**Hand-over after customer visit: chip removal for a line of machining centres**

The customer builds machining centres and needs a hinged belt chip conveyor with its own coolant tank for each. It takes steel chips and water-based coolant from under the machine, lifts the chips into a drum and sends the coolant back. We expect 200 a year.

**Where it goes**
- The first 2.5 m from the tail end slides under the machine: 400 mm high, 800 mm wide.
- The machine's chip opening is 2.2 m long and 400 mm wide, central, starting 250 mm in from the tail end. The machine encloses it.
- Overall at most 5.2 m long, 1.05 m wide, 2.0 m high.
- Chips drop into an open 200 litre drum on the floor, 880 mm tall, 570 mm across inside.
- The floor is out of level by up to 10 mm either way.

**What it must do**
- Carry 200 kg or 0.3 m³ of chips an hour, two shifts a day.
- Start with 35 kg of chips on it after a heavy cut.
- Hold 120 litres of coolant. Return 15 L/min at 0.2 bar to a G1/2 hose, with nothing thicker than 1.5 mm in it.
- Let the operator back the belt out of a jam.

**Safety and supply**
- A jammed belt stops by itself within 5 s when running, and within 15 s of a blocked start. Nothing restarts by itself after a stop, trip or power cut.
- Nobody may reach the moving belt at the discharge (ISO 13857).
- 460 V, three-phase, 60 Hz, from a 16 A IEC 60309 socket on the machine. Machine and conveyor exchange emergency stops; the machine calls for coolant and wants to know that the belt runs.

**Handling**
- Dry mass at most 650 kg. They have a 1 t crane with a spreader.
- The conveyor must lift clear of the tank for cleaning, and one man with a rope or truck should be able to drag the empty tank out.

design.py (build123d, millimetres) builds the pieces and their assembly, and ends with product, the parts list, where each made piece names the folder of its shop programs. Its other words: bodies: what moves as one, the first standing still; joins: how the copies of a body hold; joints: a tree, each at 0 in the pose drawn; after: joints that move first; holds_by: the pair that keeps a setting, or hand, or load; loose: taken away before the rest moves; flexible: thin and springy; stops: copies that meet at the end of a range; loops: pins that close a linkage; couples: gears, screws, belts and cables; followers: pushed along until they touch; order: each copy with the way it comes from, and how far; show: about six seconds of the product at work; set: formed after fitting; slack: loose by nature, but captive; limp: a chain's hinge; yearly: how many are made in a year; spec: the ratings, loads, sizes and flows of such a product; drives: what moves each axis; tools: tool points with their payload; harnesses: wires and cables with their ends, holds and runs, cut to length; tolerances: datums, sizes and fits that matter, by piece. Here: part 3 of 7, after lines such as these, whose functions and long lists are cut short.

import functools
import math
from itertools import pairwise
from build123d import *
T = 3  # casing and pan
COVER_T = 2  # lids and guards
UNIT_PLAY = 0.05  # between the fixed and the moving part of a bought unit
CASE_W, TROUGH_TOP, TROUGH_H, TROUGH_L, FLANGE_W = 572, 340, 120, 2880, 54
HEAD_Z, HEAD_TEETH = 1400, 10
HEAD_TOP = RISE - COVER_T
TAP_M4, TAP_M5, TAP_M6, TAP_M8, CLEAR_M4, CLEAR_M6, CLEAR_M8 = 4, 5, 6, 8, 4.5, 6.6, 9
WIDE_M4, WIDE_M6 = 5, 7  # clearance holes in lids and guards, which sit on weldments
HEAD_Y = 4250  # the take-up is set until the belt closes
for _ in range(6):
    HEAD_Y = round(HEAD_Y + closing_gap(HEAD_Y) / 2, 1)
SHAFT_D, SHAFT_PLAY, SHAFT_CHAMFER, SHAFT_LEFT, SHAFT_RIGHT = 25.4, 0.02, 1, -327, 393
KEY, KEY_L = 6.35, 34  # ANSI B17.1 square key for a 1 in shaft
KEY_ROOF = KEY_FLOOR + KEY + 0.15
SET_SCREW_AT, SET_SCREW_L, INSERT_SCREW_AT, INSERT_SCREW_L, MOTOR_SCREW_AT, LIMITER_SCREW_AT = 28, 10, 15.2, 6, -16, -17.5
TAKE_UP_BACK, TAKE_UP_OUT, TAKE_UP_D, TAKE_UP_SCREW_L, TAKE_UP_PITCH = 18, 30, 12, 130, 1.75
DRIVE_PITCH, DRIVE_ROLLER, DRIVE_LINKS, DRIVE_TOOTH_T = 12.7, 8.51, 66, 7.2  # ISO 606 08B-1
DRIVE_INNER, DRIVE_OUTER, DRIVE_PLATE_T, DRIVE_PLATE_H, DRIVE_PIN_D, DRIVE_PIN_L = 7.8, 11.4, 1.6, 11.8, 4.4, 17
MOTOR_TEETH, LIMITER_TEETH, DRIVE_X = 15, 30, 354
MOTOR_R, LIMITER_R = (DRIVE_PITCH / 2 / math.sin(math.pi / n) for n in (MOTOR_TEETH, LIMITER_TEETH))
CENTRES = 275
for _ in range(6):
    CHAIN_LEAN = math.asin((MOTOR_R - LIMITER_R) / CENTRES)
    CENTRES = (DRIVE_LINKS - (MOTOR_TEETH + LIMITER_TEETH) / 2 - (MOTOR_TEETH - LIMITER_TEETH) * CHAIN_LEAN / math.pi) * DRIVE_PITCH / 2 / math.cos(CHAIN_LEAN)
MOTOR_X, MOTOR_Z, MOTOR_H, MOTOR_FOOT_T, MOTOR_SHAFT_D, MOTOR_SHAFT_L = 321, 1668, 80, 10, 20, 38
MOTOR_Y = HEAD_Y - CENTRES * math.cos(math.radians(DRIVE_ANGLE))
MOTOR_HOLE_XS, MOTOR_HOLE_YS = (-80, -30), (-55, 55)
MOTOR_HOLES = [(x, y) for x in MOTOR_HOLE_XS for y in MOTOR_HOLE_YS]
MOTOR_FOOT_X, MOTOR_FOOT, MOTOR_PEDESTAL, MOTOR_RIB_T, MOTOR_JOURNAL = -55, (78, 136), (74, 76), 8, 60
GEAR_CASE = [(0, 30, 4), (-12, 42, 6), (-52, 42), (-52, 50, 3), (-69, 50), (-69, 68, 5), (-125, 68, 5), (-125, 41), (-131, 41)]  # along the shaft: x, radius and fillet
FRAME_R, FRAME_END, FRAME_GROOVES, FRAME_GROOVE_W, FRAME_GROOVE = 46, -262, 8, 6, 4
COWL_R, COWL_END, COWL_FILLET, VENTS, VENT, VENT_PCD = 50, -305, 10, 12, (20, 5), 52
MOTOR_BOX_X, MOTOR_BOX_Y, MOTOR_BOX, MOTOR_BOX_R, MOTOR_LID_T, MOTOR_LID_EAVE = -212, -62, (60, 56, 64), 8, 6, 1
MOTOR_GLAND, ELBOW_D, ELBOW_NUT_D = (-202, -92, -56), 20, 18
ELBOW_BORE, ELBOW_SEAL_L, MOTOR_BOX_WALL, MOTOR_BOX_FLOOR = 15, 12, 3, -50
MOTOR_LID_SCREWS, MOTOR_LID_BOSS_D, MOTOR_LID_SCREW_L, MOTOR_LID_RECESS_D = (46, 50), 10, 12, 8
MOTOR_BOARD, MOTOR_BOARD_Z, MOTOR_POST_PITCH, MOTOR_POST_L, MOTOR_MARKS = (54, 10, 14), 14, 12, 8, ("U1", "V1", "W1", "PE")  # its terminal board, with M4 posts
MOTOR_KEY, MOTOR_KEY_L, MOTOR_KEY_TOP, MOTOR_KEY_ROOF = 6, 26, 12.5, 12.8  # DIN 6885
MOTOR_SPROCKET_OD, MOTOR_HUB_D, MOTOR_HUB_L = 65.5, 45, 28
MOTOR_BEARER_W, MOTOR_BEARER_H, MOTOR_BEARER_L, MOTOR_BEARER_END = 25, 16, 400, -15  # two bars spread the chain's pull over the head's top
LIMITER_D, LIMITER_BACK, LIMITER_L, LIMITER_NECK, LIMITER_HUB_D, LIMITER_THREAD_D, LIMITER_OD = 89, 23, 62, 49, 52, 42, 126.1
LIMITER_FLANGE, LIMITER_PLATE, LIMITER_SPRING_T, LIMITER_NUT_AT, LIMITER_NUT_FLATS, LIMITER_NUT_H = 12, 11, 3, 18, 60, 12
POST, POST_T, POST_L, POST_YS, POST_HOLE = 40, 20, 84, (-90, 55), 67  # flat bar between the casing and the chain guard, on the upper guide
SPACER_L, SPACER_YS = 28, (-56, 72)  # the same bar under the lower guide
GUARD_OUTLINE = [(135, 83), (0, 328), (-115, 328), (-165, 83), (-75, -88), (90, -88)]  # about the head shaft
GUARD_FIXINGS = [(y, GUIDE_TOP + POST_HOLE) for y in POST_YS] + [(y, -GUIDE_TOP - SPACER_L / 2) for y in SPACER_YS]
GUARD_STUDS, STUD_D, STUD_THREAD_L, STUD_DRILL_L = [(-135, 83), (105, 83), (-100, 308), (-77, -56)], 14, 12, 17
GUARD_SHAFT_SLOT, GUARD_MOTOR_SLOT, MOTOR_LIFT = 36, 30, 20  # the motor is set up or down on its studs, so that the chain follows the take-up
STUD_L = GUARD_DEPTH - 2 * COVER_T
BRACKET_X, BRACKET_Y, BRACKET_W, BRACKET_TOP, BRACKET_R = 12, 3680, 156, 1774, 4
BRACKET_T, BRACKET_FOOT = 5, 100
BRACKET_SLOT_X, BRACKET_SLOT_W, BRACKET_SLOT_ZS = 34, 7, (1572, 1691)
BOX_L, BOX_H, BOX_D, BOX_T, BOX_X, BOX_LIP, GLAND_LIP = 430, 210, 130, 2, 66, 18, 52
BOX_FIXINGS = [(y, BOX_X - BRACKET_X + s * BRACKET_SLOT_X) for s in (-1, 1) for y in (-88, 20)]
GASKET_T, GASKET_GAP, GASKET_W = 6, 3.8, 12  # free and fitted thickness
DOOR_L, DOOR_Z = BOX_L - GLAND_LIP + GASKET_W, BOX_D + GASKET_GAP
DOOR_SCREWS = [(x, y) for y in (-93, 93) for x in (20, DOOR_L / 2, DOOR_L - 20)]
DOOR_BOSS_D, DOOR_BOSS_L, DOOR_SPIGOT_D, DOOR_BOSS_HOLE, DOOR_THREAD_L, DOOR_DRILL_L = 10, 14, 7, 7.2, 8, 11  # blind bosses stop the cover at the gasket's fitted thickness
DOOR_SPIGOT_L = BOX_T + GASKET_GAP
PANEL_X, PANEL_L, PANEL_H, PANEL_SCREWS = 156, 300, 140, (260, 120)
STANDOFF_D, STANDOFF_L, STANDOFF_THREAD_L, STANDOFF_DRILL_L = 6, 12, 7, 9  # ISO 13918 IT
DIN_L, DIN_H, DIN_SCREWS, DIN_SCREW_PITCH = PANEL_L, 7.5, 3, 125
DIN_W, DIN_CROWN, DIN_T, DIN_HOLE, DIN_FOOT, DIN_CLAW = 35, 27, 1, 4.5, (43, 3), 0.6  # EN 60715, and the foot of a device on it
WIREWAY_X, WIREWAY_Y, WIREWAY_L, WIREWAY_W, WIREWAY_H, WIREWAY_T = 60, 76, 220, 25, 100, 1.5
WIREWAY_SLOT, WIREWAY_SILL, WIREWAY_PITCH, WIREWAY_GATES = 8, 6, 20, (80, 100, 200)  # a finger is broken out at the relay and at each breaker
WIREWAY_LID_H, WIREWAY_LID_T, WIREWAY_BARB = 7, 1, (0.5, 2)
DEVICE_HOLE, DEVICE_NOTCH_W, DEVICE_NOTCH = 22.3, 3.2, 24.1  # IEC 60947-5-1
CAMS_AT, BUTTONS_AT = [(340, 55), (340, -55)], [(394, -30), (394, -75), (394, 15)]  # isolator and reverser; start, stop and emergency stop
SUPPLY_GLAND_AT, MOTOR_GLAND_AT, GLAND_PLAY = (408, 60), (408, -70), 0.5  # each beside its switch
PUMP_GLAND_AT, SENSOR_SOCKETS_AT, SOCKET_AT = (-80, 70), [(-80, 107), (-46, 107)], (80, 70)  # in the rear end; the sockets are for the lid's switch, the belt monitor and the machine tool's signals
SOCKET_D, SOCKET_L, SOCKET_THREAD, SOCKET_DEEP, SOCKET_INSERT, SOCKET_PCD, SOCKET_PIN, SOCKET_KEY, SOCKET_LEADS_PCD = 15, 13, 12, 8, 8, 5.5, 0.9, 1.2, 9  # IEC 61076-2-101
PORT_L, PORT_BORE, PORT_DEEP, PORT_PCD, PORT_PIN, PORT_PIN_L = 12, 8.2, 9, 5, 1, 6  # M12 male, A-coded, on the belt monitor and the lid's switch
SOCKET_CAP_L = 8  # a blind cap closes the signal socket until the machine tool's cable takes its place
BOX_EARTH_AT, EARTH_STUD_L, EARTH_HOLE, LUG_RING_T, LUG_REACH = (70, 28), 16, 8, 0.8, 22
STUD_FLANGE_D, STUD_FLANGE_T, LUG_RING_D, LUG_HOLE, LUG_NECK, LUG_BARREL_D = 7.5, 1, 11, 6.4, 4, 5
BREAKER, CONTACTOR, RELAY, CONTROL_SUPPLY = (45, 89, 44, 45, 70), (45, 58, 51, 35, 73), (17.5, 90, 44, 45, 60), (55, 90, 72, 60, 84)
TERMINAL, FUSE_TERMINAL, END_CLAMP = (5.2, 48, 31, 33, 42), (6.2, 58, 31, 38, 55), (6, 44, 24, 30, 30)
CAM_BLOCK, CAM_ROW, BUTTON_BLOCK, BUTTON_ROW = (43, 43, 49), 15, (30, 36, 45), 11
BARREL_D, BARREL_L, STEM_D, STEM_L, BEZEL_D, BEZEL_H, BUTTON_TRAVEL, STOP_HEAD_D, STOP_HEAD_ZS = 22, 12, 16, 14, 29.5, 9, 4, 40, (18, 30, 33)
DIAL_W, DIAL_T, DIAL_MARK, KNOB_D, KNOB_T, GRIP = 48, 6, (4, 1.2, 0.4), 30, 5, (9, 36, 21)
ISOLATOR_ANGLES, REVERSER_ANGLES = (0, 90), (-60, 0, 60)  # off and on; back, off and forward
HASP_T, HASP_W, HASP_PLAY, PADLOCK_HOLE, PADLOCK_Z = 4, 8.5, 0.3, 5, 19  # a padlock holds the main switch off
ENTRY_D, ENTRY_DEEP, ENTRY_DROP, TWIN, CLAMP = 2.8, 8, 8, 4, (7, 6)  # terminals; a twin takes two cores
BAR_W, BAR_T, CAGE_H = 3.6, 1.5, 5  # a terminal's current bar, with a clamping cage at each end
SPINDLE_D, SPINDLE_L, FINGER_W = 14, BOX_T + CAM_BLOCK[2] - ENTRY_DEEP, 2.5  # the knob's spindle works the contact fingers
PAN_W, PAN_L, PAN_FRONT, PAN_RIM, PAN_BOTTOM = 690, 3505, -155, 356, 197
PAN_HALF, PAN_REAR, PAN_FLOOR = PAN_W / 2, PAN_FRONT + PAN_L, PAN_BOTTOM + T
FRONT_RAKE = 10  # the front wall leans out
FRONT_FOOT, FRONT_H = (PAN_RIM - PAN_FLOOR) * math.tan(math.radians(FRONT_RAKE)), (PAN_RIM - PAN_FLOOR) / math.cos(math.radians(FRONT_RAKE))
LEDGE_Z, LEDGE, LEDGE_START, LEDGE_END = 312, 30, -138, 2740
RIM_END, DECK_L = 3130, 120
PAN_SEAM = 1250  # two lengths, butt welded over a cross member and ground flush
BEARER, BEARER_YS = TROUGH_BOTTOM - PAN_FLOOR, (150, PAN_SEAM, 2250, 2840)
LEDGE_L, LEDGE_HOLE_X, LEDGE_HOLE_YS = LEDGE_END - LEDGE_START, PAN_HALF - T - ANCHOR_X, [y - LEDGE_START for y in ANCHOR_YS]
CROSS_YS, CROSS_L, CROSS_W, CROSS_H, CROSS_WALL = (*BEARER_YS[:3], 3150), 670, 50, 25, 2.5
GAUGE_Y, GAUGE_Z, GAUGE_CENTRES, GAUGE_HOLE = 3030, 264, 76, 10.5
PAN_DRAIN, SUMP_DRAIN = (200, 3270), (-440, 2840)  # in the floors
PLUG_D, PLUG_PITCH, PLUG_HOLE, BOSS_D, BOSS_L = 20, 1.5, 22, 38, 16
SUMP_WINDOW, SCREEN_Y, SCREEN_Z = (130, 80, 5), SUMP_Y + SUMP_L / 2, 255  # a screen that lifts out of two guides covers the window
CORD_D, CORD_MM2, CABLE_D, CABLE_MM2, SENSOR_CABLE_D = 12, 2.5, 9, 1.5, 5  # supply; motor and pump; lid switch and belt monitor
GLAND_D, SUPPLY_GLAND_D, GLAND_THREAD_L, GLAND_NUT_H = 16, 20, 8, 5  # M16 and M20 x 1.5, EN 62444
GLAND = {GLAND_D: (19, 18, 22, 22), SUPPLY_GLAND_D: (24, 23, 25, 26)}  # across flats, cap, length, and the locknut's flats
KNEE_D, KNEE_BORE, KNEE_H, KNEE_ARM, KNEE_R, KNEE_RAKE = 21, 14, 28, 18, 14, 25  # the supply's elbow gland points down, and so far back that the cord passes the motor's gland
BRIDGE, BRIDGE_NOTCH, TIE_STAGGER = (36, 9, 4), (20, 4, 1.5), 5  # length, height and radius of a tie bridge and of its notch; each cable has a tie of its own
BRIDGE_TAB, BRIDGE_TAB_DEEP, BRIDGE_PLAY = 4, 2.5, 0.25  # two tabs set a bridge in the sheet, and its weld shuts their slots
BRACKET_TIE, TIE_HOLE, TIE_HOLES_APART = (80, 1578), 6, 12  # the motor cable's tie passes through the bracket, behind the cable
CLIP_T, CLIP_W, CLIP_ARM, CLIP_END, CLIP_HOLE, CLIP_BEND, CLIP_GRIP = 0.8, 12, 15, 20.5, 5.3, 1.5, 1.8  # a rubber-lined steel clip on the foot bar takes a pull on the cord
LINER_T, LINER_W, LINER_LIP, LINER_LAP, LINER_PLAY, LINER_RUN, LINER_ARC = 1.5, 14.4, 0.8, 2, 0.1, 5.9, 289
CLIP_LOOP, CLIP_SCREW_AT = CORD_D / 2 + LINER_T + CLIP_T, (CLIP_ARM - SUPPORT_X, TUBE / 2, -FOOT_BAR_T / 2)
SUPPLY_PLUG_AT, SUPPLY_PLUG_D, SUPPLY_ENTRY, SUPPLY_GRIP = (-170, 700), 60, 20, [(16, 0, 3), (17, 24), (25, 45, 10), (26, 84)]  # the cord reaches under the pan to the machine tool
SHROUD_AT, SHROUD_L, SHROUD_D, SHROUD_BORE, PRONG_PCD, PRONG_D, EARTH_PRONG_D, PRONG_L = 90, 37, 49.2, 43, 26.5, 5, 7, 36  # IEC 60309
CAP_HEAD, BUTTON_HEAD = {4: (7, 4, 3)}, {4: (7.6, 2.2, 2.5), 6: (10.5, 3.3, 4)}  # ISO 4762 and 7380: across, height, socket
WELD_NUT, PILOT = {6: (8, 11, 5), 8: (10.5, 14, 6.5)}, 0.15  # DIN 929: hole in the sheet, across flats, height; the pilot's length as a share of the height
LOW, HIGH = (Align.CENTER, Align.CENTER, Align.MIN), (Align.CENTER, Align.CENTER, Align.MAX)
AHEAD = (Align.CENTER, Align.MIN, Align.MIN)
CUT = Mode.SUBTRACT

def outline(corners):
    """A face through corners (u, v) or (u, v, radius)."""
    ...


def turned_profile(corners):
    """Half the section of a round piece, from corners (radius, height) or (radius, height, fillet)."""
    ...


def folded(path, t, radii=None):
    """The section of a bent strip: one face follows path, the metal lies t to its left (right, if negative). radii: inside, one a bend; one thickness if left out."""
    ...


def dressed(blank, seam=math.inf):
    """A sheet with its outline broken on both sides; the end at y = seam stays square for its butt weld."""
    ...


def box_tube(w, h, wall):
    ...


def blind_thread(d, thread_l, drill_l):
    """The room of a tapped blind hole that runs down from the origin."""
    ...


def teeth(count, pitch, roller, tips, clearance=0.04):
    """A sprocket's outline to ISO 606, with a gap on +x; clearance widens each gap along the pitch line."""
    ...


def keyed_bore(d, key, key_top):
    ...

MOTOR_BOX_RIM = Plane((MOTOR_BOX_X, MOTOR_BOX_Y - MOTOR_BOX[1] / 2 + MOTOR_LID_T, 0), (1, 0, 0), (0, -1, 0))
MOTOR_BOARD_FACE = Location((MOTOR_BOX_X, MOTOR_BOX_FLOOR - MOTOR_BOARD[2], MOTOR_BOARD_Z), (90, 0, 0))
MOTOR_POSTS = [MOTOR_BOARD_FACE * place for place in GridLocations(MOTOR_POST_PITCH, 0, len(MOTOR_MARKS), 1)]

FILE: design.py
def make_gearmotor():
    """Origin on the output shaft's shoulder; the shaft points to +x."""
    frame_start, (box_l, box_deep, box_h) = GEAR_CASE[-1][0], MOTOR_BOX
    with BuildPart() as motor:
        with BuildSketch(Plane.XZ):  # gear case, frame and fan cowl
            add(outline([(0, 0), *GEAR_CASE, (frame_start, FRAME_R), (FRAME_END, FRAME_R), (FRAME_END, COWL_R), (COWL_END, COWL_R, COWL_FILLET), (COWL_END, 0)]))
        revolve(axis=Axis.X)
        with BuildSketch(Plane.YZ.offset(FRAME_END)):  # the cooling air's grooves
            with PolarLocations(FRAME_R, FRAME_GROOVES, 180 / FRAME_GROOVES):
                SlotOverall(2 * FRAME_GROOVE, FRAME_GROOVE_W)
        extrude(amount=frame_start - FRAME_END, mode=CUT)
        with BuildSketch(Plane.YZ.offset(COWL_END)):  # fan grille
            with PolarLocations(VENT_PCD / 2, VENTS):
                SlotOverall(*VENT)
        extrude(amount=COWL_FILLET, mode=CUT)
        with Locations((MOTOR_FOOT_X, 0, -MOTOR_H)):
            Box(*MOTOR_FOOT, MOTOR_FOOT_T, align=LOW)
            Box(*MOTOR_PEDESTAL, MOTOR_H, align=LOW)
        with BuildSketch(Plane.YZ.offset(MOTOR_FOOT_X)):  # a rib stiffens each foot
            add(outline([(-MOTOR_FOOT[1] / 2, MOTOR_FOOT_T - MOTOR_H), (MOTOR_FOOT[1] / 2, MOTOR_FOOT_T - MOTOR_H), (MOTOR_PEDESTAL[1] / 2, 0), (-MOTOR_PEDESTAL[1] / 2, 0)]))
        extrude(amount=MOTOR_RIB_T / 2, both=True)
        with Locations([(x, y, -MOTOR_H) for x, y in MOTOR_HOLES]):
            Cylinder(CLEAR_M8 / 2, MOTOR_FOOT_T, align=LOW, mode=CUT)
        with BuildSketch(MOTOR_BOX_RIM):  # terminal box
            RectangleRounded(box_l, box_h, MOTOR_BOX_R)
        extrude(amount=MOTOR_LID_T - box_deep)
        with Locations((MOTOR_GLAND[0], MOTOR_BOX_Y, 0)):  # its elbow gland
            Cylinder(ELBOW_D / 2, ELBOW_D / 2 - MOTOR_GLAND[2], align=HIGH)
        with Locations(MOTOR_GLAND):
            Cylinder(ELBOW_NUT_D / 2, MOTOR_BOX_Y - MOTOR_GLAND[1], rotation=(-90, 0, 0), align=LOW)
            Cylinder(CABLE_D / 2, ELBOW_SEAL_L, rotation=(-90, 0, 0), align=LOW, mode=CUT)
        with Locations((MOTOR_GLAND[0], MOTOR_BOX_Y, MOTOR_GLAND[2])):  # the cores' way round the elbow
            Cylinder(ELBOW_BORE / 2 - 1, MOTOR_BOX_Y - MOTOR_GLAND[1] - ELBOW_SEAL_L, rotation=(90, 0, 0), align=LOW, mode=CUT)
            with Locations((0, 0, -ELBOW_BORE / 2)):
                Cylinder(ELBOW_BORE / 2, -MOTOR_GLAND[2], align=LOW, mode=CUT)
        with BuildSketch(MOTOR_BOX_RIM):  # its inside, with a boss for each of the lid's screws
            Rectangle(box_l - 2 * MOTOR_BOX_WALL, box_h - 2 * MOTOR_BOX_WALL)
            with GridLocations(*(size + MOTOR_LID_BOSS_D for size in MOTOR_LID_SCREWS), 2, 2):
                RectangleRounded(2 * MOTOR_LID_BOSS_D, 2 * MOTOR_LID_BOSS_D, MOTOR_LID_BOSS_D / 2, mode=CUT)
        extrude(amount=MOTOR_BOX_RIM.origin.Y - MOTOR_BOX_FLOOR, mode=CUT)
        with BuildSketch(MOTOR_BOX_RIM):
            with GridLocations(*MOTOR_LID_SCREWS, 2, 2):
                Circle(TAP_M4 / 2)
        extrude(amount=-MOTOR_LID_SCREW_L, mode=CUT)
        with Locations(MOTOR_BOARD_FACE):  # the posts' nuts and the links for 460 V are left out
            Box(*MOTOR_BOARD, align=HIGH)
        with Locations(MOTOR_POSTS):
            Cylinder(TAP_M4 / 2, MOTOR_POST_L, align=LOW)
        with BuildSketch(Plane.YZ):
            Circle(MOTOR_SHAFT_D / 2 + UNIT_PLAY)
        extrude(amount=-MOTOR_JOURNAL, mode=CUT)
    return motor.part


def make_gearmotor_lid():
    """Origin on the terminal box's rim. Its four captive screws are drawn as one with it"""
    sunk = CAP_HEAD[TAP_M4][1]
    with BuildPart() as lid:
        with BuildSketch():
            RectangleRounded(MOTOR_BOX[0] + 2 * MOTOR_LID_EAVE, MOTOR_BOX[2] + 2 * MOTOR_LID_EAVE, MOTOR_BOX_R + MOTOR_LID_EAVE)
        extrude(amount=MOTOR_LID_T)
        with Locations((0, 0, MOTOR_LID_T - sunk)):
            with GridLocations(*MOTOR_LID_SCREWS, 2, 2):
                Cylinder(MOTOR_LID_RECESS_D / 2, sunk, align=LOW, mode=CUT)
                add(make_cap_screw(TAP_M4, MOTOR_LID_SCREW_L))
    return lid.part


def make_gearmotor_shaft():
    with BuildPart() as shaft:
        with Locations((0, 0, MOTOR_SHAFT_L)):
            Cylinder(MOTOR_SHAFT_D / 2, MOTOR_SHAFT_L + MOTOR_JOURNAL - 2 * UNIT_PLAY, align=HIGH)
        chamfer(shaft.edges().sort_by(Axis.Z)[-1], SHAFT_CHAMFER)
        with BuildSketch(Plane.YZ):
            with Locations((0, MOTOR_SHAFT_L - 2 * SHAFT_CHAMFER - MOTOR_KEY_L / 2)):
                SlotOverall(MOTOR_KEY_L, MOTOR_KEY, rotation=90)
        extrude(amount=MOTOR_KEY_TOP)
    return shaft.part


def make_motor_sprocket():
    with BuildPart() as sprocket:
        extrude(teeth(MOTOR_TEETH, DRIVE_PITCH, DRIVE_ROLLER, MOTOR_SPROCKET_OD), DRIVE_TOOTH_T / 2, both=True)
        with Locations((0, 0, DRIVE_TOOTH_T / 2)):
            Cylinder(MOTOR_HUB_D / 2, MOTOR_HUB_L, align=HIGH)
        extrude(keyed_bore(MOTOR_SHAFT_D, MOTOR_KEY, MOTOR_KEY_ROOF), MOTOR_HUB_L, both=True, mode=CUT)  # keyed hub 20
        with BuildSketch(Plane.YZ):
            with Locations((0, MOTOR_SCREW_AT)):
                Circle(TAP_M6 / 2)
        extrude(amount=MOTOR_HUB_D / 2, mode=CUT)
    return sprocket.part


def make_torque_limiter(slipped=0):
    """Hub, two friction facings, pressure plate, disc spring and adjusting nut; the sprocket lies on z = 0, that many degrees from the keyway."""
    face, end = DRIVE_TOOTH_T / 2, LIMITER_L - LIMITER_BACK
    hub, rim, neck, nut, nose = (d / 2 for d in (LIMITER_HUB_D, LIMITER_D, LIMITER_NECK, LIMITER_NUT_FLATS, LIMITER_THREAD_D))
    spring = rim - LIMITER_SPRING_T
    with BuildPart() as limiter:
        with BuildSketch(Plane.XZ):
            add(turned_profile([(hub, -LIMITER_BACK), (hub, -LIMITER_FLANGE), (rim, -LIMITER_FLANGE), (rim, -face), (neck, -face), (neck, face), (rim, face), (rim, LIMITER_PLATE),
                                (spring, LIMITER_PLATE), (spring, LIMITER_PLATE + LIMITER_SPRING_T), (nut, LIMITER_NUT_AT), (nose, LIMITER_NUT_AT), (nose, end)]))
        revolve(axis=Axis.Z)
        with BuildSketch(Plane.XY.offset(LIMITER_NUT_AT)):
            RegularPolygon(nut, 6, major_radius=False)
        extrude(amount=LIMITER_NUT_H)
        extrude(teeth(LIMITER_TEETH, DRIVE_PITCH, DRIVE_ROLLER, LIMITER_OD).rotate(Axis.Z, slipped), face, both=True)
        extrude(keyed_bore(SHAFT_D, KEY, KEY_ROOF), LIMITER_L, both=True, mode=CUT)  # keyed hub 1 in
        with BuildSketch(Plane.YZ):
            with Locations((0, LIMITER_SCREW_AT)):
                Circle(TAP_M6 / 2)
        extrude(amount=-hub, mode=CUT)
    return limiter.part


def make_drive_chain():
    """The motor sprocket turns about z at the origin, the limiter at x = CENTRES."""
    lean, run = math.degrees(CHAIN_LEAN), CENTRES * math.cos(CHAIN_LEAN) / DRIVE_PITCH
    wrap, pins = LIMITER_TEETH * (0.5 - lean / 180), []
    for s in range(DRIVE_LINKS):
        if s < run:
            pins.append(Vector(s * DRIVE_PITCH, MOTOR_R).rotate(Axis.Z, -lean))
        elif s < run + wrap:
            pins.append(Vector(CENTRES, 0) + Vector(0, LIMITER_R).rotate(Axis.Z, -lean - (s - run) * 360 / LIMITER_TEETH))
        elif s < 2 * run + wrap:
            pins.append(Vector(CENTRES, 0) + Vector((run + wrap - s) * DRIVE_PITCH, -LIMITER_R).rotate(Axis.Z, lean))
        else:
            pins.append(Vector(0, -MOTOR_R).rotate(Axis.Z, lean - (s - 2 * run - wrap) * 360 / MOTOR_TEETH))
    links = [Location((p + q) / 2, math.degrees(math.atan2(q.Y - p.Y, q.X - p.X))) for p, q in zip(pins, pins[1:] + pins[:1])]
    with BuildPart() as chain:
        for places, inside in ((links[::2], DRIVE_INNER), (links[1::2], DRIVE_OUTER)):
            with BuildSketch(Plane.XY.offset(inside / 2), Plane.XY.offset(-inside / 2 - DRIVE_PLATE_T)):
                with Locations(places):
                    SlotCenterToCenter(DRIVE_PITCH, DRIVE_PLATE_H)
            extrude(amount=DRIVE_PLATE_T)
        with Locations(pins):
            Cylinder(DRIVE_ROLLER / 2, DRIVE_INNER)
            Cylinder(DRIVE_PIN_D / 2, DRIVE_PIN_L)
    return chain.part


def make_motor_bearer():
    """Origin under the motor shaft's shoulder."""
    with BuildPart() as bearer:
        with Locations((MOTOR_BEARER_END, 0)):
            Box(MOTOR_BEARER_L, MOTOR_BEARER_W, MOTOR_BEARER_H, align=(Align.MAX, Align.CENTER, Align.MIN))
        with Locations([(x, 0) for x in MOTOR_HOLE_XS]):
            Hole(TAP_M8 / 2)
    return bearer.part


def guard_block(length, hole_at):
    with BuildPart() as block:
        Box(POST, POST_T, length, align=LOW)
        with Locations(Location((POST / 2, 0, hole_at), (0, 90, 0))):
            add(blind_thread(TAP_M6, STUD_THREAD_L, STUD_DRILL_L), mode=CUT)
    return block.part


def make_guard_post():
    return guard_block(POST_L, POST_HOLE)


def make_guard_spacer():
    return guard_block(SPACER_L, SPACER_L / 2)


def guard_face():
    return outline([(*p, 0 if k % 3 == 0 else 2 * COVER_T) for k, p in enumerate(GUARD_OUTLINE)])


def inner_chain_guard_blank():
    with BuildPart() as guard:
        with BuildSketch(Plane.YZ):
            add(guard_face())
            with Locations(((TAKE_UP_OUT - TAKE_UP_BACK) / 2, 0)):
                SlotCenterToCenter(TAKE_UP_OUT + TAKE_UP_BACK, GUARD_SHAFT_SLOT, mode=CUT)
            with Locations((MOTOR_Y - HEAD_Y, MOTOR_Z - HEAD_Z)):
                SlotCenterToCenter(MOTOR_LIFT, GUARD_MOTOR_SLOT, rotation=90, mode=CUT)
            with Locations(GUARD_FIXINGS):
                Circle(WIDE_M6 / 2, mode=CUT)
        extrude(amount=COVER_T)
    return guard.part


def make_inner_chain_guard():
    return dressed(inner_chain_guard_blank())


def front_chain_guard_blank():
    with BuildPart() as guard:
        with BuildSketch(Plane.YZ):
            add(guard_face())
            with Locations(GUARD_STUDS):
                Circle(WIDE_M6 / 2, mode=CUT)
        extrude(amount=-COVER_T)
    return guard.part


def make_front_chain_guard():
    return dressed(front_chain_guard_blank())


def guard_rim(path):
    with BuildPart() as rim:
        with BuildSketch(Plane.YZ):
            add(folded(path, COVER_T))
        extrude(amount=STUD_L)
    return rim.part


def short_of(p, q, gap=1):
    """The end p of a rim, drawn back toward q to leave the seam's root gap."""
    return tuple(a + (b - a) * gap / math.dist(p, q) for a, b in zip(p, q))


def make_upper_guard_rim():
    a, b, c, d = GUARD_OUTLINE[:4]
    return guard_rim([short_of(a, b), b, c, short_of(d, c)])


def make_lower_guard_rim():
    a, b, c, d = GUARD_OUTLINE[3:] + GUARD_OUTLINE[:1]
    return guard_rim([short_of(a, b), b, c, short_of(d, c)])


def make_guard_stud():
    with BuildPart() as stud:
        Cylinder(STUD_D / 2, STUD_L, align=HIGH)
        add(blind_thread(TAP_M6, STUD_THREAD_L, STUD_DRILL_L), mode=CUT)
    return stud.part


# ======================================================================== switch box
def make_switch_bracket():
    low, high = (z - HEAD_TOP for z in BRACKET_SLOT_ZS)
    with BuildPart() as bracket:
        with BuildSketch(Plane.YZ):
            add(folded([(0, BRACKET_TOP - HEAD_TOP), (0, 0), (BRACKET_FOOT, 0)], BRACKET_T))
        extrude(amount=BRACKET_W / 2, both=True)
        fillet(bracket.edges().filter_by(Axis.Y).group_by(Axis.Z)[-1], BRACKET_R)
        with BuildSketch(Plane.XZ):
            with Locations((-BRACKET_SLOT_X, (low + high) / 2), (BRACKET_SLOT_X, (low + high) / 2)):
                SlotCenterToCenter(high - low, BRACKET_SLOT_W, rotation=90)
            with Locations((BRACKET_TIE[0] - BRACKET_X, BRACKET_TIE[1] - HEAD_TOP)):
                with GridLocations(0, TIE_HOLES_APART, 1, 2):
                    Circle(TIE_HOLE / 2)
        extrude(amount=-BRACKET_T, mode=CUT)
    return bracket.part


def device_hole():
    with BuildSketch() as hole:
        Circle(DEVICE_HOLE / 2)
        Rectangle(DEVICE_NOTCH_W, DEVICE_NOTCH - DEVICE_HOLE / 2, align=(Align.CENTER, Align.MIN))
    return hole.sketch


def switch_box_blank():
    """The wall with the controls, bottom and roof, each of the two with a lip for the cover."""
    top = BOX_H / 2
    with BuildPart() as box:
        with BuildSketch(Plane.YZ):
            add(folded([(BOX_LIP - top, BOX_D), (-top, BOX_D), (-top, 0), (top, 0), (top, BOX_D), (top - BOX_LIP, BOX_D)], BOX_T))
        extrude(amount=BOX_L)
        with BuildSketch():
            with Locations(CAMS_AT + BUTTONS_AT):
                add(device_hole())
        extrude(amount=BOX_T, mode=CUT)
        with Locations([(*p, BOX_D) for p in DOOR_SCREWS]):
            Hole(DOOR_BOSS_HOLE / 2, BOX_T)
    return box.part


def make_switch_box():
    return dressed(switch_box_blank())


def switch_box_end(s, lip_w, holes, lip_holes):
    """It stands inside the box's folds, with a lip for the gasket. Its outer face is x = 0, and the box lies toward s; holes: each a diameter and its places."""
    top, lip, front, relief = BOX_H / 2 - BOX_T, BOX_H / 2 - BOX_LIP - 0.3, BOX_D - BOX_T, BOX_D - 3 * BOX_T
    half = [(top, BOX_T, BOX_T), (top, front, BOX_T), (lip + BOX_T, front), (lip + BOX_T, relief)]
    with BuildPart() as end:
        with BuildSketch(Plane.YZ):
            add(outline(half + [(-y, *rest) for y, *rest in reversed(half)]))
            for d, places in holes:
                with Locations(places):
                    Circle(d / 2, mode=CUT)
        extrude(amount=s * BOX_T)
        with BuildSketch(Plane.XZ):
            add(folded([(0, relief), (0, BOX_D), (s * lip_w, BOX_D)], -s * BOX_T))
        extrude(amount=lip, both=True)
        for d, place in lip_holes:
            with Locations(place):
                Hole(d / 2)
    return end.part


def make_switch_box_front_end():
    glands = [(d + GLAND_PLAY, (x - BOX_L, y)) for d, (x, y) in ((SUPPLY_GLAND_D, SUPPLY_GLAND_AT), (GLAND_D, MOTOR_GLAND_AT))]
    return switch_box_end(-1, GLAND_LIP, [(CLEAR_M6, BOX_FIXINGS), (EARTH_HOLE, [BOX_EARTH_AT])], glands)


def make_switch_box_rear_end():
    return switch_box_end(1, GASKET_W, [(GLAND_D + GLAND_PLAY, [SENSOR_SOCKETS_AT[0], PUMP_GLAND_AT, SENSOR_SOCKETS_AT[1], SOCKET_AT])], [])


def make_cover_boss():
    """Origin in the face that the cover bears on."""
    with BuildPart() as boss:
        with BuildSketch(Plane.XZ):
            add(turned_profile([(DOOR_BOSS_D / 2, -DOOR_BOSS_L), (DOOR_BOSS_D / 2, -DOOR_SPIGOT_L), (DOOR_SPIGOT_D / 2, -DOOR_SPIGOT_L), (DOOR_SPIGOT_D / 2, 0)]))
        revolve(axis=Axis.Z)
        add(blind_thread(TAP_M4, DOOR_THREAD_L, DOOR_DRILL_L), mode=CUT)
    return boss.part


def switch_box_cover_blank():
    with BuildPart() as door:
        with BuildSketch():
            RectangleRounded(DOOR_L, BOX_H, 2, align=(Align.MIN, Align.CENTER))
            with Locations(DOOR_SCREWS):
                Circle(WIDE_M4 / 2, mode=CUT)
        extrude(amount=BOX_T)
    return door.part


def make_switch_box_cover():
    return dressed(switch_box_cover_blank())


def make_switch_box_gasket():
    with BuildPart() as gasket:
        with BuildSketch():
            with Locations((DOOR_L / 2, 0)):
                RectangleRounded(DOOR_L, BOX_H, 2)
                RectangleRounded(DOOR_L - 2 * GASKET_W, BOX_H - 2 * BOX_LIP, 4, mode=CUT)
            with Locations(DOOR_SCREWS):
                Circle(DOOR_BOSS_HOLE / 2, mode=CUT)
        extrude(amount=-GASKET_T)
    return gasket.part


def make_mounting_plate():
    with BuildPart() as plate:
        with BuildSketch():
            RectangleRounded(PANEL_L, PANEL_H, 3)
            with GridLocations(*PANEL_SCREWS, 2, 2):
                Circle(CLEAR_M4 / 2, mode=CUT)
        extrude(amount=T)
        with GridLocations(DIN_SCREW_PITCH, 0, DIN_SCREWS, 1):
            Hole(TAP_M4 / 2)
    return plate.part


def make_plate_standoff():
    with BuildPart() as standoff:
        Cylinder(STUD_FLANGE_D / 2, STUD_FLANGE_T, align=LOW)
        Cylinder(STANDOFF_D / 2, STANDOFF_L, align=LOW)
        with Locations((0, 0, STANDOFF_L)):
            add(blind_thread(TAP_M4, STANDOFF_THREAD_L, STANDOFF_DRILL_L), mode=CUT)
    return standoff.part

def make_din_rail():
    half = [(DIN_CROWN / 2, 0), (DIN_CROWN / 2, DIN_H - DIN_T), (DIN_W / 2, DIN_H - DIN_T)]
    with BuildPart() as rail:  # EN 60715, 35 x 7.5
        with BuildSketch(Plane.YZ):
            add(folded([(-y, z) for y, z in reversed(half)] + half, DIN_T, [DIN_T / 2] * 4))
        extrude(amount=DIN_L / 2, both=True)
        with GridLocations(DIN_SCREW_PITCH, 0, DIN_SCREWS, 1):
            Hole(DIN_HOLE / 2)
    return rail.part


def wireway_barbs():
    """The section of the two beads by which the lid snaps into the fingers; the fingers' tips are v = 0."""
    with BuildSketch() as barbs:
        with Locations((0, WIREWAY_LID_T - WIREWAY_LID_H)):
            with GridLocations(WIREWAY_W - WIREWAY_BARB[0], 0, 2, 1):
                Rectangle(*WIREWAY_BARB, align=(Align.CENTER, Align.MIN))
    return barbs.sketch


def make_wireway():
    """Slotted trunking; the slots are open at the top, so that a finished loom drops in."""
    with BuildPart() as way:
        Box(WIREWAY_L, WIREWAY_W, WIREWAY_H, align=HIGH)
        Box(WIREWAY_L, WIREWAY_W - 2 * WIREWAY_T, WIREWAY_H - WIREWAY_T, align=HIGH, mode=CUT)
        with GridLocations(WIREWAY_PITCH, 0, WIREWAY_L // WIREWAY_PITCH, 1):
            Box(WIREWAY_SLOT, WIREWAY_W, WIREWAY_H - WIREWAY_SILL, align=HIGH, mode=CUT)
        with Locations([(x - WIREWAY_X - WIREWAY_L / 2, 0) for x in WIREWAY_GATES]):
            Box(WIREWAY_PITCH, WIREWAY_W, WIREWAY_H - WIREWAY_SILL, align=HIGH, mode=CUT)
        with BuildSketch(Plane.YZ):
            add(wireway_barbs())
        extrude(amount=WIREWAY_L / 2, both=True, mode=CUT)
    return way.part


def make_wireway_lid():
    with BuildPart() as lid:
        with BuildSketch(Plane.YZ):
            with Locations((0, WIREWAY_LID_T)):
                Rectangle(WIREWAY_W + 2 * WIREWAY_LID_T, WIREWAY_LID_H, align=(Align.CENTER, Align.MAX))
            Rectangle(WIREWAY_W, WIREWAY_LID_H, align=(Align.CENTER, Align.MAX), mode=CUT)
            add(wireway_barbs())
        extrude(amount=WIREWAY_L / 2, both=True)
    return lid.part


def poles(names, pitch, twins=""):
    """(x, side) of each entry by its terminal's mark: one pair of marks a pole, the first on the upper side. A twin has the entries a and b."""
    return {mark + entry: ((k - (len(names) - 1) / 2) * pitch + shift, side) for k, pair in enumerate(names) for mark, side in zip(pair.split(), (1, -1))
            for entry, shift in ((("a", -TWIN / 2), ("b", TWIN / 2)) if mark in twins.split() else (("", 0),))}


def in_ends(sizes, marks):
    """The entries' mouths in the top and bottom of a device on the rail."""
    return {mark: Location((x, side * sizes[1] / 2, sizes[2] - ENTRY_DROP), (-90 * side, 0, 0)) for mark, (x, side) in marks.items()}


def in_nose(sizes, marks):
    """The same for the auxiliary contact block on its front."""
    return {mark: Location((x, side * sizes[3] / 2, sizes[4] - ENTRY_DROP), (-90 * side, 0, 0)) for mark, (x, side) in marks.items()}


def in_back(sizes, row, marks):
    """The entries' mouths in the back of a switch or button."""
    return {mark: Location((x, -side * row, -BOX_T - sizes[2]), (180, 0, 0)) for mark, (x, side) in marks.items()}


# Marks to EN 50005: 11-12 and 21-22 are closed at rest, 13-14 and 23-24 are open.
MAINS = ["1 2", "3 4", "5 6"]
BREAKER_POLES = in_ends(BREAKER, poles(MAINS, 14, "1 3 5")) | in_nose(BREAKER, poles(["13 14"], 0, "13 14"))
CONTACTOR_POLES = in_ends(CONTACTOR, poles([*MAINS, "13 14", "A1 A2"], 8.5, "14 A2")) | in_nose(CONTACTOR, poles(["23 24"], 0))
RELAY_POLES, SUPPLY_POLES = in_ends(RELAY, poles(["13 14", "A1 A2", "23 24"], 6, "A1 A2")), in_ends(CONTROL_SUPPLY, poles(["24V PE", "0Va L1", "0Vb L2"], 12))
TERMINAL_POLES, FUSE_POLES = in_ends(TERMINAL, poles(MAINS[:1], 0)), in_ends(FUSE_TERMINAL, poles(MAINS[:1], 0))
ISOLATOR_POLES, REVERSER_POLES = in_back(CAM_BLOCK, CAM_ROW, poles(MAINS, 13)), in_back(CAM_BLOCK, CAM_ROW, poles([*MAINS, "13 14"], 10.5))
START_POLES, STOP_POLES = in_back(BUTTON_BLOCK, BUTTON_ROW, poles(["13 14", "23 24"], 20, "13")), in_back(BUTTON_BLOCK, BUTTON_ROW, poles(["11 12"], 0))
EMERGENCY_POLES = in_back(BUTTON_BLOCK, BUTTON_ROW, poles(["11 12", "21 22"], 20, "11"))


def entries(mouths):
    with BuildPart() as pockets:
        with Locations(list(mouths.values())):
            Cylinder(ENTRY_D / 2, ENTRY_DEEP, align=HIGH)
    return pockets.part


def rail_device(sizes, mouths=None):
    """Its back lies on the rail's face at z = 0, and two claws reach behind the rail's edges."""
    width, height, shoulder, nose, depth = sizes
    with BuildPart() as device:
        Box(width, height, shoulder, align=LOW)
        Box(width, nose, depth, align=LOW)
        Box(width, *DIN_FOOT, align=HIGH)
        Box(width, DIN_W + 2 * UNIT_PLAY, DIN_T + UNIT_PLAY, align=HIGH, mode=CUT)
        Box(width, DIN_W - 2 * DIN_CLAW, DIN_FOOT[1], align=HIGH, mode=CUT)
        if mouths:
            add(entries(mouths), mode=CUT)
    return device.part


def make_motor_breaker():
    return rail_device(BREAKER, BREAKER_POLES)


def make_contactor():
    return rail_device(CONTACTOR, CONTACTOR_POLES)


def make_pump_relay():
    return rail_device(RELAY, RELAY_POLES)


def make_control_supply():
    return rail_device(CONTROL_SUPPLY, SUPPLY_POLES)


def make_earth_terminal_bar():
    """The metal of the terminal: two cages, and the foot that clamps on the rail."""
    level = TERMINAL[2] - ENTRY_DROP
    with BuildPart() as bar:
        Box(BAR_W, DIN_W, level, align=LOW)
        with Locations((0, 0, level)):
            Box(BAR_W, TERMINAL[1], CAGE_H)
        add(entries(TERMINAL_POLES), mode=CUT)
    return bar.part


def make_earth_terminal():
    with BuildPart() as housing:
        add(rail_device(TERMINAL, TERMINAL_POLES))
        add(make_earth_terminal_bar(), mode=CUT)
    return housing.part


def make_fuse_terminal():
    return rail_device(FUSE_TERMINAL, FUSE_POLES)


def make_end_clamp():
    return rail_device(END_CLAMP)


SOCKET_POLES, SENSOR_POLES = ({str(k + 1): Rot(0, 0, 360 * k / count) * Location((SOCKET_LEADS_PCD / 2, 0, -GLAND_THREAD_L), (180, 0, 0)) for k in range(count)} for count in (8, 4))
SOCKET_CONTACTS = [Pos(), *PolarLocations(SOCKET_PCD / 2, 7, 180 / 7)]


def panel_socket(pin, contacts, mouths):
    """M12 female, A-coded (IEC 61076-2-101). It goes in from inside with its loom; the wall's outer face is z = 0."""
    with BuildPart() as socket:
        with BuildSketch(Plane.XY.offset(-GLAND_THREAD_L)):
            RegularPolygon(GLAND[GLAND_D][0] / 2, 6, major_radius=False)
        extrude(amount=GLAND_THREAD_L - BOX_T)
        with Locations((0, 0, -BOX_T)):
            Cylinder(GLAND_D / 2, BOX_T + SOCKET_L - SOCKET_DEEP, align=LOW)
        with BuildSketch(Plane.XY.offset(SOCKET_L)):
            Circle(SOCKET_D / 2)
            Circle(SOCKET_THREAD / 2, mode=CUT)
            Circle(SOCKET_INSERT / 2)
            with Locations((SOCKET_INSERT / 2, 0)):
                Circle(SOCKET_KEY / 2, mode=CUT)
            with Locations(contacts):
                Circle(pin / 2, mode=CUT)
        extrude(amount=-SOCKET_DEEP)
        add(entries(mouths), mode=CUT)
    return socket.part


def make_signal_socket():
    return panel_socket(SOCKET_PIN, SOCKET_CONTACTS, SOCKET_POLES)


def make_socket_cap():
    """Origin in the socket's mouth."""
    with BuildPart() as cap:
        Cylinder(SOCKET_D / 2, SOCKET_CAP_L, align=LOW)
        fillet(cap.edges().sort_by(Axis.Z)[-1], 2)
        Cylinder(SOCKET_THREAD / 2, SOCKET_DEEP, align=HIGH)
        Cylinder(PORT_BORE / 2, SOCKET_DEEP, align=HIGH, mode=CUT)
    return cap.part


def make_sensor_socket():
    return panel_socket(PORT_PIN, [*PolarLocations(PORT_PCD / 2, 4, 45)], SENSOR_POLES)


def make_earth_stud():
    with BuildPart() as stud:  # ISO 13918 PT
        Cylinder(STUD_FLANGE_D / 2, STUD_FLANGE_T, align=LOW)
        Cylinder(TAP_M6 / 2, EARTH_STUD_L, align=LOW)
    return stud.part


def make_earth_ring_terminal():
    """The barrel points along +x."""
    with BuildPart() as lug:
        with BuildSketch():
            Circle(LUG_RING_D / 2)
            Rectangle(LUG_REACH / 2 + 1, LUG_NECK, align=(Align.MIN, Align.CENTER))
            Circle(LUG_HOLE / 2, mode=CUT)
        extrude(amount=LUG_RING_T)
        with Locations(Location((LUG_REACH, 0, LUG_RING_T), (0, 90, 0))):
            Cylinder(LUG_BARREL_D / 2, LUG_REACH / 2, align=HIGH)
            Cylinder(ENTRY_D / 2, ENTRY_DEEP, align=HIGH, mode=CUT)
    return lug.part


def bezel(face, high):
    """The front of a 22 mm device, with its threaded barrel; the panel's face is z = 0."""
    with BuildPart() as front:
        extrude(face, high)
        Cylinder(BARREL_D / 2, BARREL_L, align=HIGH)
        with Locations((0, 0, high)):
            Hole(STEM_D / 2 + UNIT_PLAY, STEM_L)
    return front.part


def contacts(sizes, mouths):
    with BuildPart() as block:
        with Locations((0, 0, -BOX_T)):
            Box(*sizes, align=HIGH)
            Cylinder(BARREL_D / 2, BARREL_L, align=HIGH, mode=CUT)
        add(entries(mouths), mode=CUT)
    return block.part


def dial(angles):
    """A cam switch's front plate, with a mark for each position; off is toward -y."""
    with BuildSketch() as face:
        RectangleRounded(DIAL_W, DIAL_W, 4)
    with BuildPart() as plate:
        add(bezel(face.sketch, DIAL_T))
        Hole(SPINDLE_D / 2 + UNIT_PLAY)
        with Locations([Rot(0, 0, -90 - angle) * Pos((KNOB_D + DIAL_W) / 4, 0, DIAL_T) for angle in angles]):
            Box(*DIAL_MARK, align=HIGH, mode=CUT)
    return plate.part


def padlock_eye(foot, width):
    with BuildPart() as eye:
        with BuildSketch(Plane.YZ):
            with Locations(((HASP_W - DIAL_W) / 2, foot)):
                Rectangle(HASP_W, DIAL_T + GRIP[2] - foot, align=(Align.CENTER, Align.MIN))
            with Locations(((HASP_W - DIAL_W) / 2, PADLOCK_Z)):
                Circle(PADLOCK_HOLE / 2, mode=CUT)
        extrude(amount=width / 2, both=True)
    return eye.part


def make_main_switch_plate():
    with BuildPart() as plate:
        add(dial(ISOLATOR_ANGLES))
        with Locations(((GRIP[0] + HASP_T) / 2 + HASP_PLAY, 0)):
            add(padlock_eye(DIAL_T, HASP_T))
    return plate.part


def make_reversing_switch_plate():
    return dial(REVERSER_ANGLES)


def cam_switch_clamps(mouths):
    with BuildPart() as clamps:
        with Locations(list(mouths.values())):
            Box(*CLAMP, ENTRY_DEEP + BAR_T, align=HIGH)
        with BuildSketch(Plane.XY.offset(-SPINDLE_L)):
            for x, y, _ in (mouth.position for mouth in mouths.values()):
                SlotCenterPoint((x / 2, y / 2), (x, y), FINGER_W)
            Circle(SPINDLE_D / 2 + UNIT_PLAY, mode=CUT)
        extrude(amount=BAR_T)
    return clamps.part


def make_cam_switch_body(mouths):
    with BuildPart() as body:
        add(contacts(CAM_BLOCK, mouths))
        add(cam_switch_clamps(mouths), mode=CUT)
        Cylinder(SPINDLE_D / 2 + UNIT_PLAY, SPINDLE_L + UNIT_PLAY, align=HIGH, mode=CUT)
    return body.part


def make_cam_switch_terminals(mouths):
    with BuildPart() as terminals:
        add(cam_switch_clamps(mouths))
        add(entries(mouths), mode=CUT)
    return terminals.part


def cam_switch_knob(grip_l):
    with BuildPart() as knob:
        with Locations((0, 0, DIAL_T + 2 * UNIT_PLAY)):
            Cylinder(STEM_D / 2, STEM_L, align=HIGH)
            Cylinder(KNOB_D / 2, KNOB_T, align=LOW)
            Box(GRIP[0], grip_l, GRIP[2] - 2 * UNIT_PLAY, align=LOW)
        Cylinder(SPINDLE_D / 2, SPINDLE_L, align=HIGH)
    return knob.part


def make_main_switch_knob():
    with BuildPart() as knob:
        add(cam_switch_knob(DIAL_W - 2 * HASP_W))
        add(padlock_eye(DIAL_T + 2 * UNIT_PLAY, GRIP[0]))
    return knob.part


def make_reversing_switch_knob():
    return cam_switch_knob(GRIP[1])


def make_button_bezel():
    with BuildSketch() as face:
        Circle(BEZEL_D / 2)
    return bezel(face.sketch, BEZEL_H)


def make_button_contacts(mouths):
    return contacts(BUTTON_BLOCK, mouths)


def make_button_cap():
    with BuildPart() as cap:
        with Locations((0, 0, BEZEL_H + BUTTON_TRAVEL)):
            Cylinder(STEM_D / 2, STEM_L, align=HIGH)
    return cap.part


def make_stop_head():
    foot, (under, rim, crown) = BEZEL_H + BUTTON_TRAVEL - STEM_L, STOP_HEAD_ZS
    with BuildPart() as head:
        with BuildSketch(Plane.XZ):
            add(outline([(0, foot), (STEM_D / 2, foot), (STEM_D / 2, under), (STOP_HEAD_D / 2, under), (STOP_HEAD_D / 2, rim, 7), (0, crown)]))
        revolve(axis=Axis.Z)
    return head.part


def gland_cap(d):
    flats, cap, length, _ = GLAND[d]
    with BuildPart() as nut:
        with BuildSketch():
            RegularPolygon(flats / 2, 6, major_radius=False)
        extrude(amount=GLAND_NUT_H)
        Cylinder(cap / 2, length, align=LOW)
        fillet(nut.edges().sort_by(Axis.Z)[-1], 3)
    return nut.part


def make_cable_gland():
    """Drawn tightened, with its seal closed on the cable."""
    with BuildPart() as gland:
        add(gland_cap(GLAND_D))
        Cylinder(GLAND_D / 2, GLAND_THREAD_L, align=HIGH)
        Hole(CABLE_D / 2)
    return gland.part


SUPPLY_CAP = Location((KNEE_ARM, 0, KNEE_H), (0, 90, 0))


def make_supply_gland():
    """An elbow gland; the cord leaves it along +x."""
    with BuildPart() as gland:
        with BuildLine(Plane.XZ):
            FilletPolyline((0, 0), (0, KNEE_H), (KNEE_ARM, KNEE_H), radius=KNEE_R)
        with BuildSketch():
            Circle(KNEE_D / 2)
            Circle(KNEE_BORE / 2, mode=CUT)
        sweep()
        with BuildSketch():
            RegularPolygon(GLAND[SUPPLY_GLAND_D][0] / 2, 6, major_radius=False)
            Circle(KNEE_BORE / 2, mode=CUT)
        extrude(amount=GLAND_NUT_H)
        Cylinder(SUPPLY_GLAND_D / 2, GLAND_THREAD_L, align=HIGH)
        Cylinder(KNEE_BORE / 2, GLAND_THREAD_L, align=HIGH, mode=CUT)
        with Locations(SUPPLY_CAP):
            add(gland_cap(SUPPLY_GLAND_D))
            Cylinder(CORD_D / 2, GLAND[SUPPLY_GLAND_D][2], align=LOW, mode=CUT)
    return gland.part


def make_gland_nut(d):
    return make_nut(d, GLAND_NUT_H, GLAND[d][-1])


def make_tie_bridge():
    """It stands on z = 0 and lies along x. A cable lies against each side, and its tie passes under the bar."""
    with BuildPart() as bridge:
        with BuildSketch(Plane.XZ):
            for (length, high, r), mode in ((BRIDGE, Mode.ADD), (BRIDGE_NOTCH, CUT)):
                add(outline([(-length / 2, 0), (length / 2, 0), (length / 2, high, r), (-length / 2, high, r)]), mode=mode)
            with GridLocations(BRIDGE_NOTCH[0] + BRIDGE_TAB, 0, 2, 1):
                Rectangle(BRIDGE_TAB, BRIDGE_TAB_DEEP, align=(Align.CENTER, Align.MAX))
        extrude(amount=T / 2, both=True)
    return bridge.part


def make_cable_clip():
    """Origin under the cable, which runs along y; the screw is at +x."""
    loop, bend, upper = CLIP_LOOP - CLIP_T / 2, CLIP_BEND + CLIP_T / 2, CLIP_GRIP - CLIP_T / 2
    fall = math.degrees(math.asin((CLIP_LOOP - upper - bend) / (loop + bend)))
    knee = (loop + bend) * math.cos(math.radians(fall))
    with BuildPart() as clip:
        with BuildLine(Plane.XZ) as path:
            Line((CLIP_END, CLIP_T / 2), (0, CLIP_T / 2))
            CenterArc((0, CLIP_LOOP), loop, -90, -270 - fall)
            CenterArc((knee, upper + bend), bend, 180 - fall, 90 + fall)
            Line((knee, upper), (CLIP_END, upper))
        with BuildSketch(Plane((CLIP_END, 0, CLIP_T / 2), (0, 1, 0), (-1, 0, 0))):
            Rectangle(CLIP_W, CLIP_T)
        sweep(path=path.line)
        with Locations((CLIP_ARM, 0)):
            Hole(CLIP_HOLE / 2)
        fillet(clip.edges().filter_by(Axis.Z).group_by(Axis.X)[-1], 0.4 * CLIP_W)
    return clip.part


def make_cable_clip_liner():
    with BuildPart() as liner:
        with BuildSketch(Plane.YZ) as channel:  # it grips the band's edges
            with Locations((0, -LINER_LIP)):
                Rectangle(LINER_W, LINER_LIP + CLIP_T + LINER_T, align=(Align.CENTER, Align.MIN))
                Rectangle(CLIP_W - 2 * LINER_LAP, 2 * LINER_LIP, mode=CUT)
            with Locations((0, CLIP_T / 2)):
                Rectangle(CLIP_W + LINER_PLAY, CLIP_T + LINER_PLAY, mode=CUT)
        extrude(amount=LINER_RUN)
        revolve(channel.sketch, axis=Axis((0, 0, CLIP_LOOP), (0, 1, 0)), revolution_arc=LINER_ARC)
        split(bisect_by=Plane.XY)
    return liner.part


def make_supply_plug():
    """IEC 60309, 16 A, three poles and earth; the cable enters at the origin."""
    with BuildPart() as plug:
        with BuildSketch(Plane.XZ):
            add(turned_profile([*SUPPLY_GRIP, (SUPPLY_PLUG_D / 2, SUPPLY_GRIP[-1][1]), (SUPPLY_PLUG_D / 2, SHROUD_AT)]))
        revolve(axis=Axis.Z)
        Cylinder(CORD_D / 2, SUPPLY_ENTRY, align=LOW, mode=CUT)
        with Locations((0, 0, SHROUD_AT)):
            Cylinder(SHROUD_D / 2, SHROUD_L, align=LOW)
            Cylinder(SHROUD_BORE / 2, SHROUD_L, align=LOW, mode=CUT)
            with PolarLocations(PRONG_PCD / 2, 3, 90, 270):
                Cylinder(PRONG_D / 2, PRONG_L, align=LOW)
            with Locations((PRONG_PCD / 2, 0)):
                Cylinder(EARTH_PRONG_D / 2, PRONG_L, align=LOW)
    return plug.part


# ======================================================================== pan
def pan_channel(length):
    """Floor and both walls; origin under the front edge."""
    rim = PAN_RIM - PAN_BOTTOM
    with BuildPart() as pan:
        with BuildSketch(Plane.XZ):
            add(folded([(-PAN_HALF, rim), (-PAN_HALF, 0), (PAN_HALF, 0), (PAN_HALF, rim)], T))
        extrude(amount=-length)
    return pan.part


def pan_tail_length_blank():
    rim, foot = PAN_RIM - PAN_BOTTOM, FRONT_FOOT - 2 * T * math.tan(math.radians(FRONT_RAKE))
    with BuildPart() as pan:
        add(pan_channel(PAN_SEAM - PAN_FRONT))
        with BuildSketch(Plane.YZ):  # the walls follow the front's rake
            add(outline([(0, 0), (foot, 0), (foot, 3 * T), (0, rim)]))
        extrude(amount=PAN_HALF, both=True, mode=CUT)
    return pan.part


def pan_blank():
    rim, deck, length = PAN_RIM - PAN_BOTTOM, LEDGE_Z - T - PAN_BOTTOM, PAN_REAR - PAN_SEAM
    with BuildPart() as pan:
        add(pan_channel(length))
        with BuildSketch(Plane.YZ):  # the walls fall to the rear deck
            add(outline([(RIM_END - PAN_SEAM, rim), (length - DECK_L, deck), (length, deck), (length, rim)]))
        extrude(amount=PAN_HALF, both=True, mode=CUT)
        with BuildSketch(Plane.YZ):
            with Locations((GAUGE_Y - PAN_SEAM, GAUGE_Z - PAN_BOTTOM)):
                with GridLocations(0, GAUGE_CENTRES, 1, 2):
                    Circle(GAUGE_HOLE / 2)
        extrude(amount=PAN_HALF, mode=CUT)
        with BuildSketch(Plane.YZ):  # window into the pump's sump
            with Locations((SCREEN_Y - PAN_SEAM, SCREEN_Z - PAN_BOTTOM)):
                RectangleRounded(*SUMP_WINDOW)
        extrude(amount=-PAN_HALF, mode=CUT)
        with Locations(Vector(PAN_DRAIN) - (0, PAN_SEAM)):
            Hole(PLUG_HOLE / 2)
    return pan.part


def make_pan_tail_length():
    return dressed(pan_tail_length_blank(), seam=PAN_SEAM - PAN_FRONT)


def make_pan():
    return dressed(pan_blank(), seam=0)


def pan_end(high):
    edge = PAN_HALF - T
    return outline([(-edge, 0, T), (edge, 0, T), (edge, high), (-edge, high)])


def pan_front_blank():
    with BuildPart() as end:
        with BuildSketch(Plane.XZ):
            add(pan_end(FRONT_H))
        extrude(amount=-T)
    return end.part


def make_pan_front():
    return dressed(pan_front_blank())


def make_pan_rear():
    with BuildPart() as end:
        with BuildSketch(Plane.XZ):
            add(pan_end(LEDGE_Z - T - PAN_FLOOR))
        extrude(amount=T)
    return end.part


def pan_deck_blank():
    with BuildPart() as deck:
        Box(PAN_W, DECK_L, T, align=AHEAD)
    return deck.part


def make_pan_deck():
    return dressed(pan_deck_blank())


def angle_section(leg):
    """Heel at the origin, one leg along +u and one down."""
    return outline([(0, 0), (0, -leg), (T, -leg), (T, -T), (leg, -T), (leg, 0)])


def side_ledge(side):
    with BuildPart() as ledge:
        with BuildSketch(Plane((0, 0, 0), (-side, 0, 0), (0, side, 0))):
            add(angle_section(LEDGE))
        extrude(amount=LEDGE_L, dir=(0, 1, 0))
        with Locations([(-side * LEDGE_HOLE_X, y) for y in LEDGE_HOLE_YS]):
            Hole(WELD_NUT[TAP_M6][0] / 2)
    return ledge.part


def make_left_ledge():
    return side_ledge(-1)


def make_right_ledge():
    return side_ledge(1)


def make_trough_bearer():
    with BuildPart() as bearer:
        Box(CASE_W, BEARER, BEARER, align=LOW)
    return bearer.part


def make_pan_cross_member():
    with BuildPart() as member:
        with BuildSketch(Plane.YZ):
            add(box_tube(CROSS_W, CROSS_H, CROSS_WALL))
        extrude(amount=CROSS_L / 2, both=True)
    return member.part
